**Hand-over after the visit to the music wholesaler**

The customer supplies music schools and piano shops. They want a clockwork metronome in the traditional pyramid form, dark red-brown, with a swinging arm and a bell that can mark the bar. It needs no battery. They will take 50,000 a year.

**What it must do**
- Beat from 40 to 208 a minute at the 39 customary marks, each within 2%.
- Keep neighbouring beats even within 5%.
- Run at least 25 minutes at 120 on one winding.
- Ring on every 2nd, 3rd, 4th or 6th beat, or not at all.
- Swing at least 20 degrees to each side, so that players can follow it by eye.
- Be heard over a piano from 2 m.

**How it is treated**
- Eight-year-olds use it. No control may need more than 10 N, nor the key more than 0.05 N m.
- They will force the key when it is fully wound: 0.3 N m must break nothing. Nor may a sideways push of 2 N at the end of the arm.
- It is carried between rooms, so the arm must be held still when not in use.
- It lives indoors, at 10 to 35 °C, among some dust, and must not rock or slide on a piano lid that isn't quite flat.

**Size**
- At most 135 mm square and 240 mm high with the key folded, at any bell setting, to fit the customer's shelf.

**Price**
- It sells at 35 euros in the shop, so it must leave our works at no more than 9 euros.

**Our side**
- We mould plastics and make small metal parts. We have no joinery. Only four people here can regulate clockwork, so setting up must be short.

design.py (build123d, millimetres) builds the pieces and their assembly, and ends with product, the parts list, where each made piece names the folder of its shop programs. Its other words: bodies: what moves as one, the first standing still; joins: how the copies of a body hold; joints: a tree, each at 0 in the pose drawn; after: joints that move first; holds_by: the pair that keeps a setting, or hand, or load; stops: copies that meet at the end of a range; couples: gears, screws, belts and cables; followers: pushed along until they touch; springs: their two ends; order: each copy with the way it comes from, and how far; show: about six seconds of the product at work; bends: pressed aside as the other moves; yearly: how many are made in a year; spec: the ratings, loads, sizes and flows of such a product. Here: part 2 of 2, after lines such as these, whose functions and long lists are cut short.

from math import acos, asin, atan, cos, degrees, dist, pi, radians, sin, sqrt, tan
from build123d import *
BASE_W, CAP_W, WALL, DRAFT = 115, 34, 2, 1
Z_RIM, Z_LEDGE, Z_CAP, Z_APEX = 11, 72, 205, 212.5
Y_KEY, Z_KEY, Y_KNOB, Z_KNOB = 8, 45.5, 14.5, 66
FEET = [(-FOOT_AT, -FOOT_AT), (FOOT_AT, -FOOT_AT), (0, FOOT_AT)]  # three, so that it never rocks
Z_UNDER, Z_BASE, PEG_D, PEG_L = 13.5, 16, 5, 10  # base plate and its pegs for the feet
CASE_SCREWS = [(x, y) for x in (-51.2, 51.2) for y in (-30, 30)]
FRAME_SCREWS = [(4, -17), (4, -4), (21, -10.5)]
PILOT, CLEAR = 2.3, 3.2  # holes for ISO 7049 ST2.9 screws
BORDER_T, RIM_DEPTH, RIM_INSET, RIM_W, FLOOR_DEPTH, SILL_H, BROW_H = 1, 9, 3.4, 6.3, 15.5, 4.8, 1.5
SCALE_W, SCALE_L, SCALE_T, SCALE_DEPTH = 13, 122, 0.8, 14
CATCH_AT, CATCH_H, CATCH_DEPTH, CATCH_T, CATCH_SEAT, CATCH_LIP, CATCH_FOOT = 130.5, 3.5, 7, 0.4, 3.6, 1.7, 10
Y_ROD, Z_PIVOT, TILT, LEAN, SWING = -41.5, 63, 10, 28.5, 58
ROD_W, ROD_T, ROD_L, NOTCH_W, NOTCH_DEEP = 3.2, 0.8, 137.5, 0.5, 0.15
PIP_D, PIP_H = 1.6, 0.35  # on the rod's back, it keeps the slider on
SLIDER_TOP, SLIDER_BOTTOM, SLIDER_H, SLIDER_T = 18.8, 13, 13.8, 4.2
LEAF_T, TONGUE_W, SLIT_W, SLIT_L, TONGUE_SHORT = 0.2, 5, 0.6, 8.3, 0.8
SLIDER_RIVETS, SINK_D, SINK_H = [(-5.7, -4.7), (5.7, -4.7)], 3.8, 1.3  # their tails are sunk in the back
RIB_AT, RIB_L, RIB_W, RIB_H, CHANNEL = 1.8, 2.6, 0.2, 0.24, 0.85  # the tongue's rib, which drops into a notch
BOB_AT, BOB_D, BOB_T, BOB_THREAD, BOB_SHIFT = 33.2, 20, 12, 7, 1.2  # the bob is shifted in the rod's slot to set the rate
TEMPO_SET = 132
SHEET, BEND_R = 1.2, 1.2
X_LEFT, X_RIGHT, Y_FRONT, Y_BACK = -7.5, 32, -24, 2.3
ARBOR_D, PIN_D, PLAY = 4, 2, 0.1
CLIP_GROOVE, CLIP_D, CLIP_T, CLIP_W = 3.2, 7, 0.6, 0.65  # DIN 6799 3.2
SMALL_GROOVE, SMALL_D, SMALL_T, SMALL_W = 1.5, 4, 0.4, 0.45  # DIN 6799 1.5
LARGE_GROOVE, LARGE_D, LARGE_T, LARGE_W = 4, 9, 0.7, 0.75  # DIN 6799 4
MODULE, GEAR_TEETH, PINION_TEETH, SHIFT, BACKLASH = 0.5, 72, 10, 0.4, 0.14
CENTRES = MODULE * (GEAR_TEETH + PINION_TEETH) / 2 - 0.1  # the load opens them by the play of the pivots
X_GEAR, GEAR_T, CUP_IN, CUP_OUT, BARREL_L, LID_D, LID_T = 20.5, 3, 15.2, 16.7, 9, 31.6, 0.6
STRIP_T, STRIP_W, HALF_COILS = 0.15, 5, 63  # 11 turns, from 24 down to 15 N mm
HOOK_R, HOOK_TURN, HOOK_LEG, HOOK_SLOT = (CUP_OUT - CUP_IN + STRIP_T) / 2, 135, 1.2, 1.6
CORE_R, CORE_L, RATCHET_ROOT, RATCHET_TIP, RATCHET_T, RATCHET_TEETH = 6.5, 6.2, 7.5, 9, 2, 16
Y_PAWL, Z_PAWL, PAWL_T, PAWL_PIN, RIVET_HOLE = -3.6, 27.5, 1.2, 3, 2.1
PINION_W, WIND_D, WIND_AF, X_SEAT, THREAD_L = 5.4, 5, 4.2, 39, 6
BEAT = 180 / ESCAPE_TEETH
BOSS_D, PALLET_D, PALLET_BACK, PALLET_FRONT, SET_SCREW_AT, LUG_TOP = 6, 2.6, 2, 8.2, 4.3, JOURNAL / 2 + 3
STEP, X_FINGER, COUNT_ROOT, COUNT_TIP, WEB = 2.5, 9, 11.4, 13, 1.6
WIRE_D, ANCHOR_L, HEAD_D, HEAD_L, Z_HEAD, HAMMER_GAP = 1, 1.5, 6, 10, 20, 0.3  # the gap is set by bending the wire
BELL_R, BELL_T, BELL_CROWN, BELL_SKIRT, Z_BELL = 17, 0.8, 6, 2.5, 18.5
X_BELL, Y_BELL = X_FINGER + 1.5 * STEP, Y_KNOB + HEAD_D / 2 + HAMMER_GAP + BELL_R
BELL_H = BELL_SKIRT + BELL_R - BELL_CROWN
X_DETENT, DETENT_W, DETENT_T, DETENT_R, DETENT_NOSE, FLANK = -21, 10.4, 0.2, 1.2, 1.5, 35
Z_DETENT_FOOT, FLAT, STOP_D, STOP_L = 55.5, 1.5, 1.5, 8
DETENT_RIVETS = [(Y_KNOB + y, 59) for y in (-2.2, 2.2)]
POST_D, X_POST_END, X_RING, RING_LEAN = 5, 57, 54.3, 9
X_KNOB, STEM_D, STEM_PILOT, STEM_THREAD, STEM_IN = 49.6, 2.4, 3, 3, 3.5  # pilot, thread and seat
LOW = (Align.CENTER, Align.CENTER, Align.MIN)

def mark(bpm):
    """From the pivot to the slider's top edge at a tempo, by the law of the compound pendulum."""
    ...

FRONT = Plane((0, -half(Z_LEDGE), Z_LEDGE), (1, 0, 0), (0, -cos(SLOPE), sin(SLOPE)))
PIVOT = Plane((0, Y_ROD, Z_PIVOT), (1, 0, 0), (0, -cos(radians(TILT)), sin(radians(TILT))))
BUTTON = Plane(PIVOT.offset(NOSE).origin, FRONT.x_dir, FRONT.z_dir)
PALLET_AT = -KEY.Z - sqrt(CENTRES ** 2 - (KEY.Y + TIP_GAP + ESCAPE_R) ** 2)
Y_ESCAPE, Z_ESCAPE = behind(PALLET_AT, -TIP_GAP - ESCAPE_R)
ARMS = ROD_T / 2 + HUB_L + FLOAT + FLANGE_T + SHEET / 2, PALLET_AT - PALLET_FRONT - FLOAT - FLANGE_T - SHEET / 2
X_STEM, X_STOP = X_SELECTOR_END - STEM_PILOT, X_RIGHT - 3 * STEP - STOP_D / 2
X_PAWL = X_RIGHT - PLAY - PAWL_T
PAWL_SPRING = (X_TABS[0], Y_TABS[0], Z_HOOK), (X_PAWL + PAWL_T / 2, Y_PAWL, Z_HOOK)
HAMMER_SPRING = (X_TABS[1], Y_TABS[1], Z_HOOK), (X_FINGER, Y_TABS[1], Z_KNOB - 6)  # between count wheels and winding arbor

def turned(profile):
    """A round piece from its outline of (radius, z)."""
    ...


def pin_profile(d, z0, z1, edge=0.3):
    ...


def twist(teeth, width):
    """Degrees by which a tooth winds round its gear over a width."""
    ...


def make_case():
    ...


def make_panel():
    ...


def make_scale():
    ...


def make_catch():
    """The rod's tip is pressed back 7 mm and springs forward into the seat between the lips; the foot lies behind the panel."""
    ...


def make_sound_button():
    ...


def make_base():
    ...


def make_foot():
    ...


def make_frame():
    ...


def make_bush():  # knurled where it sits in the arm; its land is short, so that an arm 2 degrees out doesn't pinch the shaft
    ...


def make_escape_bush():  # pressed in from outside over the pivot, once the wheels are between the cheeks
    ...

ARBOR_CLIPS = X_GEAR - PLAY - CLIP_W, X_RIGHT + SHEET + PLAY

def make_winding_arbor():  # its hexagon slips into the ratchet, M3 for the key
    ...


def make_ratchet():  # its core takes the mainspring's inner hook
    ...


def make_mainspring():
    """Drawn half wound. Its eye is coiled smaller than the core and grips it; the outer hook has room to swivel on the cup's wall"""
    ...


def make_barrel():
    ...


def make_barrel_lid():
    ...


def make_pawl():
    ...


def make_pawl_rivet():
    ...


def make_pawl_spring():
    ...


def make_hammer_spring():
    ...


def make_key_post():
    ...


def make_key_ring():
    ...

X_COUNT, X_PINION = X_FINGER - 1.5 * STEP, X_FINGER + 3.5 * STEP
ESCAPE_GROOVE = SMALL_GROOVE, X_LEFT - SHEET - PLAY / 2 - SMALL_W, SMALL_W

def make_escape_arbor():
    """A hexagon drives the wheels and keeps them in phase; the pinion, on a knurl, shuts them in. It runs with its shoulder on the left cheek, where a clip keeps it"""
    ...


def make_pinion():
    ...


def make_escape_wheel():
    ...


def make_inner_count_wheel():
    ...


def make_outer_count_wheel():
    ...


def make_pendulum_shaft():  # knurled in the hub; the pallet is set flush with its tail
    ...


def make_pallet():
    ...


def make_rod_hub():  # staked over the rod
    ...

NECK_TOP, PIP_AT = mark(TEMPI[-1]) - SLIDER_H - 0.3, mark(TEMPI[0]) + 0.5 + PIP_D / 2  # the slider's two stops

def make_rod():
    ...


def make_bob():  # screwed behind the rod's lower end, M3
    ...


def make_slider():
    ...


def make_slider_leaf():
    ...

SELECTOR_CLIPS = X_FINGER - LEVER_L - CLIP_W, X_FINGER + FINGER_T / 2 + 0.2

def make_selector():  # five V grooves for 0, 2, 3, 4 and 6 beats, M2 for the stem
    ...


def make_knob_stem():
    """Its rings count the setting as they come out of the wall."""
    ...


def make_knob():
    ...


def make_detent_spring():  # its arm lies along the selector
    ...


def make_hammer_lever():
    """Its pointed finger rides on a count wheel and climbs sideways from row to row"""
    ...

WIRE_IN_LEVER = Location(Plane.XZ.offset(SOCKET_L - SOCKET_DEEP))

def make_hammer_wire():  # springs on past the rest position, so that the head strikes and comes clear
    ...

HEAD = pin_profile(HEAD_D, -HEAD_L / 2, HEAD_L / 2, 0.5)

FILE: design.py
def make_hammer_head():  # long enough to meet the bell at every setting
    with BuildPart() as head:
        add(turned(HEAD))
        Cylinder(WIRE_D / 2 + 0.05, HEAD_D + 1, rotation=(90, 0, 0), mode=Mode.SUBTRACT)
    return head.part

def dome(inset):
    with BuildPart() as body:
        Cylinder(BELL_R - inset, BELL_H - inset, align=LOW)
        fillet(body.edges().sort_by(Axis.Z)[-1], BELL_R - BELL_CROWN - inset)
    return body.part


def make_bell():
    with BuildPart() as bell:
        add(dome(0))
        add(dome(BELL_T), mode=Mode.SUBTRACT)
        Hole(CLEAR / 2)
    return bell.part


def make_screw():  # ISO 7049 ST2.9 x 9.5
    return turned([(0, -9.5), (0.3, -9.5), (1.45, -7.2), (1.45, 0), (2.75, 0), (2.75, 1.4), (1.8, 2.4), (0, 2.4)])


def make_bob_screw():  # ISO 7045 M3 x 6
    return turned(pin_profile(3, -6, 0, 0.35)[:3] + [(1.5, 0), (2.8, 0), (2.8, 1.1), (1.6, 2.4), (0, 2.4)])


def make_set_screw():  # ISO 4026 M2 x 3
    return turned(pin_profile(2, -3, 0, 0.25))


def make_stop_pin():  # ISO 8752 1.5 x 8, as squeezed in its hole and without its slit
    with BuildPart() as pin:
        add(turned(pin_profile(STOP_D, -STOP_L / 2, STOP_L / 2, 0.15)))
        Hole(STOP_D / 2 - 0.3)
    return pin.part


def make_rivet(d, grip):
    with BuildPart() as rivet:
        with BuildSketch(Plane.XZ):
            with BuildLine():
                rim, high = 0.875 * d, 0.6 * d
                Polyline((rim, 0), (d / 2, 0), (d / 2, -grip), (rim, -grip))
                TangentArc((0, high), (rim, 0), tangent=(1, 0))
                TangentArc((0, -grip - high), (rim, -grip), tangent=(1, 0))
                Line((0, high), (0, -grip - high))
            make_face()
        revolve(axis=Axis.Z)
    return rivet.part


def make_clip(groove, outside, thickness):  # DIN 6799
    with BuildPart() as clip:
        with BuildSketch():
            Circle(outside / 2)
            Circle(groove / 2, mode=Mode.SUBTRACT)
            with Locations((outside / 2, 0)):
                Rectangle(outside, 0.85 * groove, mode=Mode.SUBTRACT)
        extrude(amount=thickness)
    return clip.part


def across(x, y, z, turn=0):
    """Places a piece with its axis from left to right."""
    return Location(Plane.YZ.offset(x)) * Pos(y, z) * Rot(0, 0, turn)


def between(start, end):
    return Location(Plane(start, z_dir=Vector(end) - Vector(start)))


PENDULUM = Location(PIVOT) * Rot(0, 0, LEAN)
SLIDER = PENDULUM * Pos(0, mark(TEMPO_SET), CHANNEL - ROD_T / 2)
PALLET = PENDULUM * Pos(0, 0, -PALLET_AT)
MESH = degrees(asin((Z_KEY - Z_ESCAPE) / CENTRES))  # the line of centres
PINION_TURN = MESH * (1 + GEAR_TEETH / PINION_TEETH) + 180 / PINION_TEETH - twist(PINION_TEETH, X_GEAR - X_PINION)
X_SPRING = X_GEAR + GEAR_T + 0.2
SLIDER_GRIP, DETENT_GRIP = SLIDER_T + LEAF_T - SINK_H, SHEET + DETENT_T

if __name__ == "__main__":
    foot, screw, bush, clip = make_foot(), make_screw(), make_bush(), make_clip(CLIP_GROOVE, CLIP_D, CLIP_T)
    slider_rivet, detent_rivet = make_rivet(2, SLIDER_GRIP), make_rivet(2, DETENT_GRIP)
    assembly = Compound(children=[
        Location() * make_case(),  # Case-1
        Location(FRONT) * make_panel(),  # Panel-1
        Location(FRONT) * Pos(0, SILL_H, -SCALE_DEPTH - SCALE_T) * make_scale(),  # Scale-1
        Location(FRONT) * Pos(0, CATCH_AT, -CATCH_DEPTH) * make_catch(),  # Rod catch-1
        Location(BUTTON) * make_sound_button(),  # Sound button-1
        Location() * make_base(),  # Base-1
        *[Pos(x, y) * foot for x, y in FEET],  # Foot
        *[Pos(x, y, Z_UNDER) * Rot(180, 0, 0) * screw for x, y in CASE_SCREWS + FRAME_SCREWS],  # Screw
        Pos(X_BELL, Y_BELL, Z_BELL + BELL_H) * screw,  # Screw-8
        Pos(X_BELL, Y_BELL, Z_BELL) * make_bell(),  # Bell-1
        Location() * make_frame(),  # Frame-1
        *[Location(PIVOT.offset(-back)) * Rot(turn, 0, 0) * Pos(0, 0, -SHEET / 2) * bush for back, turn in zip(ARMS, (180, 0))],  # Bush
        across(0, Y_KEY, Z_KEY) * make_winding_arbor(),  # Winding arbor-1
        across(X_SPRING - PLAY, Y_KEY, Z_KEY) * make_ratchet(),  # Ratchet-1
        across(X_SPRING, Y_KEY, Z_KEY) * make_mainspring(),  # Mainspring-1
        across(X_GEAR, Y_KEY, Z_KEY) * make_barrel(),  # Barrel-1
        across(X_GEAR + BARREL_L - LID_T, Y_KEY, Z_KEY) * make_barrel_lid(),  # Barrel lid-1
        across(ARBOR_CLIPS[0], Y_KEY, Z_KEY, 90) * clip,  # Clip-1
        across(ARBOR_CLIPS[1], Y_KEY, Z_KEY, 90) * make_clip(LARGE_GROOVE, LARGE_D, LARGE_T),  # Large clip-1
        across(X_PAWL, Y_PAWL, Z_PAWL) * make_pawl(),  # Pawl-1
        across(X_RIGHT, Y_PAWL, Z_PAWL) * make_pawl_rivet(),  # Pawl rivet-1
        between(*PAWL_SPRING) * make_pawl_spring(),  # Pawl spring-1
        across(0, Y_KEY, Z_KEY) * make_key_post(),  # Key post-1
        across(X_RING, Y_KEY, Z_KEY) * Rot(RING_LEAN, 0, 0) * make_key_ring(),  # Key ring-1
        across(0, Y_ESCAPE, Z_ESCAPE, -TILT) * make_escape_arbor(),  # Escape arbor-1
        across(X_RIGHT + SHEET, Y_ESCAPE, Z_ESCAPE) * Rot(180, 0, 0) * make_escape_bush(),  # Escape bush-1
        across(ESCAPE_GROOVE[1], Y_ESCAPE, Z_ESCAPE, 90) * make_clip(SMALL_GROOVE, SMALL_D, SMALL_T),  # Small clip-1
        across(X_PINION, Y_ESCAPE, Z_ESCAPE, PINION_TURN) * make_pinion(),  # Pinion-1
        across(0, Y_ESCAPE, Z_ESCAPE, -TILT) * make_escape_wheel(),  # Escape wheel-1
        across(X_COUNT, Y_ESCAPE, Z_ESCAPE, -TILT) * make_inner_count_wheel(),  # Inner count wheel-1
        across(X_COUNT + 3 * STEP, Y_ESCAPE, Z_ESCAPE, -TILT) * make_outer_count_wheel(),  # Outer count wheel-1
        PENDULUM * make_pendulum_shaft(),  # Pendulum shaft-1
        PALLET * make_pallet(),  # Pallet-1

        PALLET * Pos(0, LUG_TOP, SET_SCREW_AT) * Rot(-90, 0, 0) * make_set_screw(),  # Set screw-1
        PENDULUM * make_rod_hub(),  # Rod hub-1
        PENDULUM * make_rod(),  # Rod-1
        PENDULUM * Pos(0, -BOB_AT, -ROD_T / 2) * make_bob(),  # Bob-1
        PENDULUM * Pos(0, -BOB_AT, ROD_T / 2) * make_bob_screw(),  # Bob screw-1
        SLIDER * make_slider(),  # Slider-1
        SLIDER * make_slider_leaf(),  # Slider leaf-1
        *[SLIDER * Pos(x, y, LEAF_T) * slider_rivet for x, y in SLIDER_RIVETS],  # Slider rivet
        across(0, Y_KNOB, Z_KNOB) * make_selector(),  # Selector-1
        *[across(x, Y_KNOB, Z_KNOB, -90) * clip for x in SELECTOR_CLIPS],  # Clip
        Pos(X_STOP, Y_KNOB, Z_KNOB) * Rot(90, 0, 0) * make_stop_pin(),  # Stop pin-1
        across(0, Y_KNOB, Z_KNOB) * make_knob_stem(),  # Knob stem-1
        across(X_KNOB, Y_KNOB, Z_KNOB) * make_knob(),  # Knob-1
        Location() * make_detent_spring(),  # Detent spring-1
        *[across(X_LEFT, y, z) * detent_rivet for y, z in DETENT_RIVETS],  # Detent rivet
        across(X_FINGER, Y_KNOB, Z_KNOB) * make_hammer_lever(),  # Hammer lever-1
        across(X_FINGER, Y_KNOB, Z_KNOB) * WIRE_IN_LEVER * make_hammer_wire(),  # Hammer wire-1
        across(X_FINGER, Y_KNOB, Z_HEAD) * make_hammer_head(),  # Hammer head-1
        between(*HAMMER_SPRING) * make_hammer_spring(),  # Hammer spring-1
    ])

LEFT, RIGHT, UP, DOWN, BACK = [-1, 0, 0], [1, 0, 0], [0, 0, 1], [0, 0, -1], [0, 1, 0]
OUT, INTO, AHEAD, BEHIND, UPRIGHT, ALONG_ROD = (list(way) for way in (FRONT.z_dir, -FRONT.z_dir, PIVOT.z_dir, -PIVOT.z_dir, PIVOT.y_dir, Plane(PENDULUM).y_dir))
STEEL, BRASS, ACETAL, STRIP = "steel DC01", "brass C360", "acetal (POM)", "stainless spring steel 301"

HEADING, BOLT = "cold-heading steel C10C", "bolt steel 23MnB4"
MADE = {
    "Case": ("ABS", "#47161d paint"), "Panel": ("ABS", "black plastic"), "Scale": ("aluminium 1050-H14", "aluminium"),
    "Rod catch": ("stainless steel 304", "stainless steel"), "Sound button": (STRIP, "stainless steel"), "Base": ("ABS", "black plastic"),
    "Foot": ("rubber", "black rubber"), "Bell": ("brass C260", "brass"), "Frame": (STEEL, "zinc steel"), "Bush": (BRASS, "brass"),
    "Winding arbor": (BOLT, "zinc steel"), "Ratchet": ("sintered steel", "blackened steel"), "Mainspring": ("spring steel", "steel"),
    "Barrel": (ACETAL, "white plastic"), "Barrel lid": ("galvanised steel DX51D", "zinc steel"), "Pawl": ("steel C45", "blackened steel"),
    "Pawl rivet": (HEADING, "zinc steel"), "Pawl spring": ("spring steel", "steel"), "Key post": (BRASS, "chrome"),
    "Key ring": ("stainless steel 304", "chrome"), "Escape arbor": ("stainless steel 420", "stainless steel"), "Pinion": (BRASS, "brass"),
    "Escape bush": (BRASS, "brass"),
    "Escape wheel": (ACETAL, "white plastic"), "Inner count wheel": (ACETAL, "white plastic"), "Outer count wheel": (ACETAL, "white plastic"),
    "Pendulum shaft": ("stainless steel 420", "stainless steel"), "Pallet": ("stainless steel 420", "stainless steel"), "Rod hub": ("brass C260", "brass"),
    "Rod": (STRIP, "stainless steel"), "Bob": (HEADING, "blackened steel"), "Slider": ("zinc", "chrome"), "Slider leaf": (STRIP, "stainless steel"),
    "Selector": (HEADING, "nickel"), "Knob stem": (BOLT, "chrome"), "Knob": (BRASS, "chrome"), "Detent spring": (STRIP, "stainless steel"),
    "Hammer lever": ("PA6", "black plastic"), "Hammer wire": ("phosphor bronze", "bronze"), "Hammer head": ("brass C260", "brass"), "Hammer spring": ("spring steel", "steel"),
}
pieces = {name: {"folder": name.lower().replace(" ", "_"), "material": material, "finish": finish} for name, (material, finish) in MADE.items()}
pieces |= {"Screw": {"bought": "TAPPING 2.9x9.5"}, "Set screw": {"bought": "ISO4026 M2x3"}, "Clip": {"bought": "DIN6799 3.2"},
           "Small clip": {"bought": "DIN6799 1.5"}, "Large clip": {"bought": "DIN6799 4"},
           "Stop pin": {"bought": "spring pin ISO 8752 1.5 x 8", "material": "spring steel", "finish": "blackened steel"},
           "Bob screw": {"bought": "ISO7045 M3x6"}, "Slider rivet": {"bought": f"RIVET 2x{SLIDER_GRIP:g}", "finish": "chrome"},
           "Detent rivet": {"bought": f"RIVET 2x{DETENT_GRIP:g}"}}
for name in ("Mainspring", "Slider leaf", "Detent spring"):
    pieces[name]["flexible"] = True
for name in ("Pawl rivet", "Rod hub", "Key ring", "Barrel"):
    pieces[name]["set"] = True
for name, male, d, pitch, start, end in (("Winding arbor", True, 3, 0.5, X_SEAT, X_SEAT + THREAD_L), ("Key post", False, 3, 0.5, X_SEAT, X_SEAT + THREAD_L + 1),
                                         ("Knob stem", True, 2, 0.4, X_STEM - STEM_THREAD, X_STEM),
                                         ("Selector", False, 2, 0.4, X_STEM - STEM_THREAD - 0.8, X_STEM)):
    pieces[name]["threads"] = [{"male": male, "d": d, "pitch": pitch, "from": [0, 0, start], "to": [0, 0, end]}]


def put(copies, way=UP, travel=20):
    return {"put": copies.split(", "), "from": way, "travel": travel}


def group(name, *steps):
    return {"group": name, "steps": list(steps)}


SLIDER_ENDS = [NECK_TOP + SLIDER_H - mark(TEMPO_SET), PIP_AT - PIP_D / 2 - mark(TEMPO_SET)]
CASE_OFF = [list(PIVOT.y_dir * up - Vector(aside, 0, 0)) for up, aside in ((37, 0), (10, 13), (23, 3), (80, 43))]  # up, and aside as the rod leans
product = {
    "name": "Pyramid metronome with bell",
    "yearly": 50000,
    "pieces": pieces,
    "bodies": {
        "case": ["Case-1"],
        "arbor": ["Winding arbor-1", "Ratchet-1", "Large clip-1", "Clip-1", "Key post-1"],
        "ring": ["Key ring-1"],
        "pawl": ["Pawl-1"],
        "barrel": ["Barrel-1", "Barrel lid-1"],
        "escape": ["Escape arbor-1", "Small clip-1", "Pinion-1", "Escape wheel-1", "Inner count wheel-1", "Outer count wheel-1"],
        "pendulum": ["Pendulum shaft-1", "Pallet-1", "Set screw-1", "Rod hub-1", "Rod-1", "Bob-1", "Bob screw-1"],
        "slider": ["Slider-1", "Slider leaf-1", "Slider rivet-1", "Slider rivet-2"],
        "selector": ["Selector-1", "Clip-2", "Clip-3", "Stop pin-1", "Knob stem-1", "Knob-1"],
        "hammer": ["Hammer lever-1", "Hammer wire-1", "Hammer head-1"],
    },
    "joins": [
        ["Panel-1", "Case-1", "glue"], ["Scale-1", "Panel-1", "glue"], ["Rod catch-1", "Panel-1", "glue"], ["Sound button-1", "Case-1", "glue"],
        *[[f"Foot-{k}", "Base-1", "press"] for k in (1, 2, 3)], *[[bush, "Frame-1", "press"] for bush in ("Bush-1", "Bush-2", "Escape bush-1")],
        ["Pawl rivet-1", "Frame-1", "stake"], ["Barrel-1", "Barrel lid-1", "stake"], ["Stop pin-1", "Selector-1", "press"],
        *[[f"{wheel}-1", "Escape arbor-1", "press"] for wheel in ("Pinion", "Escape wheel", "Inner count wheel", "Outer count wheel")],
        ["Rod hub-1", "Pendulum shaft-1", "press"], ["Rod hub-1", "Rod-1", "stake"], ["Knob-1", "Knob stem-1", "press"],
        ["Slider rivet-1", "Slider leaf-1", "stake"], ["Slider rivet-2", "Slider leaf-1", "stake"],
        ["Hammer lever-1", "Hammer wire-1", "overmould"], ["Hammer head-1", "Hammer wire-1", "solder"],
    ],
    "joints": [
        # The pawl lets the key turn one way only, and the spring ends it after 11 turns
        {"name": "wind", "type": "hinge", "on": "case", "moves": "arbor", "at": [0, Y_KEY, Z_KEY], "axis": LEFT, "after": {"ring": 90 - RING_LEAN}, "holds_by": ["Pawl-1", "Ratchet-1"]},
        {"name": "ring", "type": "hinge", "on": "arbor", "moves": "ring", "at": [X_RING, Y_KEY, Z_KEY], "axis": BACK, "range": [-32, 170], "holds_by": ["Key ring-1", "Key post-1"]},
        # Pawl and hammer have their working ranges; no stop keeps them from being lifted further
        {"name": "pawl", "type": "hinge", "on": "case", "moves": "pawl", "at": [X_PAWL, Y_PAWL, Z_PAWL], "axis": RIGHT, "range": [0, 8]},
        # The barrel rides on the winding arbor and the ratchet's core
        {"name": "barrel", "type": "hinge", "on": "case", "moves": "barrel", "at": [X_GEAR, Y_KEY, Z_KEY], "axis": RIGHT},
        {"name": "escape", "type": "hinge", "on": "case", "moves": "escape", "at": [0, Y_ESCAPE, Z_ESCAPE], "axis": RIGHT},
        {"name": "swing", "type": "hinge", "on": "case", "moves": "pendulum", "at": [0, Y_ROD, Z_PIVOT], "axis": AHEAD, "range": [-SWING - LEAN, SWING - LEAN], "holds_by": "load"},
        {"name": "tempo", "type": "slide", "on": "pendulum", "moves": "slider", "at": list(SLIDER.position), "axis": ALONG_ROD,
         "range": SLIDER_ENDS, "holds_by": ["Slider leaf-1", "Rod-1"]},
        {"name": "select", "type": "slide", "on": "case", "moves": "selector", "at": [0, Y_KNOB, Z_KNOB], "axis": RIGHT, "range": [-STEP, 3 * STEP], "holds_by": ["Detent spring-1", "Selector-1"]},
        {"name": "hammer", "type": "hinge", "on": "selector", "moves": "hammer", "at": [X_FINGER, Y_KNOB, Z_KNOB], "axis": LEFT, "range": [0, 5]},
    ],
    "stops": [
        *[{"joint": "swing", "at": side * SWING - LEAN, "between": ["Bob-1", "Base-1"]} for side in (-1, 1)],
        *[{"joint": "tempo", "at": end, "between": ["Slider-1", "Rod-1"]} for end in SLIDER_ENDS],
        {"joint": "select", "at": -STEP, "between": ["Clip-2", "Frame-1"]}, {"joint": "select", "at": 3 * STEP, "between": ["Stop pin-1", "Frame-1"]},
    ],
    "couples": [{"follows": "barrel", "drive": "escape", "ratio": -PINION_TEETH / GEAR_TEETH, "between": ["Barrel-1", "Pinion-1"]}],
    "followers": [
        {"joint": "pawl", "between": ["Pawl-1", "Ratchet-1"], "toward": -1},
        {"joint": "escape", "between": ["Escape wheel-1", "Pallet-1"], "toward": 1, "runs_on": 2 * BEAT},
        {"joint": "hammer", "between": ["Hammer lever-1", "Inner count wheel-1", "Outer count wheel-1"], "toward": -1},
    ],
    "bends": [["Detent spring-1", "Selector-1"], ["Slider leaf-1", "Rod-1"]],
    "springs": [
        {"copy": "Mainspring-1", "from": ["arbor", [X_SPRING + STRIP_W / 2, Y_KEY + CORE_R - HOOK_R, Z_KEY - HOOK_R]], "to": ["barrel", [X_SPRING + STRIP_W / 2, Y_KEY - CUP_OUT, Z_KEY - HOOK_R / 2]]},
        {"copy": "Pawl spring-1", "from": ["case", PAWL_SPRING[0]], "to": ["pawl", PAWL_SPRING[1]]},
        {"copy": "Hammer spring-1", "from": ["case", HAMMER_SPRING[0]], "to": ["hammer", HAMMER_SPRING[1]]},
    ],
    "order": [
        group("spring", put("Ratchet-1"), put("Barrel lid-1", LEFT), put("Mainspring-1", LEFT)),
        group("barrel", put("Barrel-1"), put("@spring", RIGHT)),
        group("wheels", put("Escape arbor-1"), *[put(f"{wheel} wheel-1", RIGHT, 35) for wheel in ("Escape", "Inner count", "Outer count")], put("Pinion-1", RIGHT)),
        group("pendulum", put("Rod-1"), put("Rod hub-1", BEHIND), put("Pendulum shaft-1", AHEAD, 50), put("Bob-1", BEHIND), put("Bob screw-1", AHEAD),
              put("Slider-1", BEHIND), put("Slider leaf-1", AHEAD), put("Slider rivet-1, Slider rivet-2", AHEAD)),
        group("hammer", put("Hammer wire-1"), put("Hammer lever-1"), put("Hammer head-1", DOWN)),  # the lever is moulded round the wire
        group("panel", put("Panel-1"), put("Rod catch-1", INTO), put("Scale-1", OUT)),
        group("case", put("Case-1"), {"put": ["Sound button-1"], "path": [[0, 5, 0], [0, 0, -70]]}, put("@panel", OUT)),
        group("key", put("Key post-1"), put("Key ring-1")),
        group("knob", put("Knob stem-1"), put("Knob-1", RIGHT)),
        group("movement", put("Frame-1"), put("Bush-1", AHEAD), put("Bush-2", BEHIND), put("Detent spring-1", LEFT), put("Detent rivet-1, Detent rivet-2", LEFT),
              put("Pawl-1", UP, 60), put("Pawl rivet-1", LEFT, 8), put("Pawl spring-1", UP, 60),
              {"put": ["@wheels"], "path": [[2.6, 0, 0], [0, 0, -1.1], [0, -50, 0]]}, put("Escape bush-1", RIGHT), put("Small clip-1", DOWN, 8),
              put("@barrel", BACK, 50), put("Winding arbor-1", RIGHT, 60), put("Large clip-1, Clip-1", DOWN, 8),
              put("Pallet-1", UPRIGHT, 30), put("@pendulum", AHEAD, 50), put("Set screw-1", ALONG_ROD),
              put("@hammer", UP, 70), put("Selector-1", RIGHT, 75), put("Clip-2, Clip-3", UP), put("Stop pin-1", BACK), {"put": ["Hammer spring-1"], "path": [[-4, 0, 0], [0, 0, 60]]}),
        put("Base-1"), put("Foot-1, Foot-2, Foot-3", DOWN), put("Bell-1"), put("Screw-8"),
        put("@movement", UP, 30), put("Screw-5, Screw-6, Screw-7", DOWN),
        {"put": ["@case"], "path": CASE_OFF}, put("Screw-1, Screw-2, Screw-3, Screw-4", DOWN),
        put("@key", RIGHT), put("@knob", RIGHT, 25),
    ],
    "show": [
        {"move": {"ring": 90 - RING_LEAN}, "seconds": 0.4}, {"move": {"wind": 360}, "seconds": 1}, {"move": {"ring": 0}, "seconds": 0.4},
        *[{"move": {"swing": side * 32 - LEAN}, "seconds": 60 / TEMPO_SET} for side in (-1, 1) * 5],
    ],
    "spec": {"size": [None, BASE_W, Z_APEX], "loads": [{"joint": "wind", "newton_metres": 0.3}]},
}
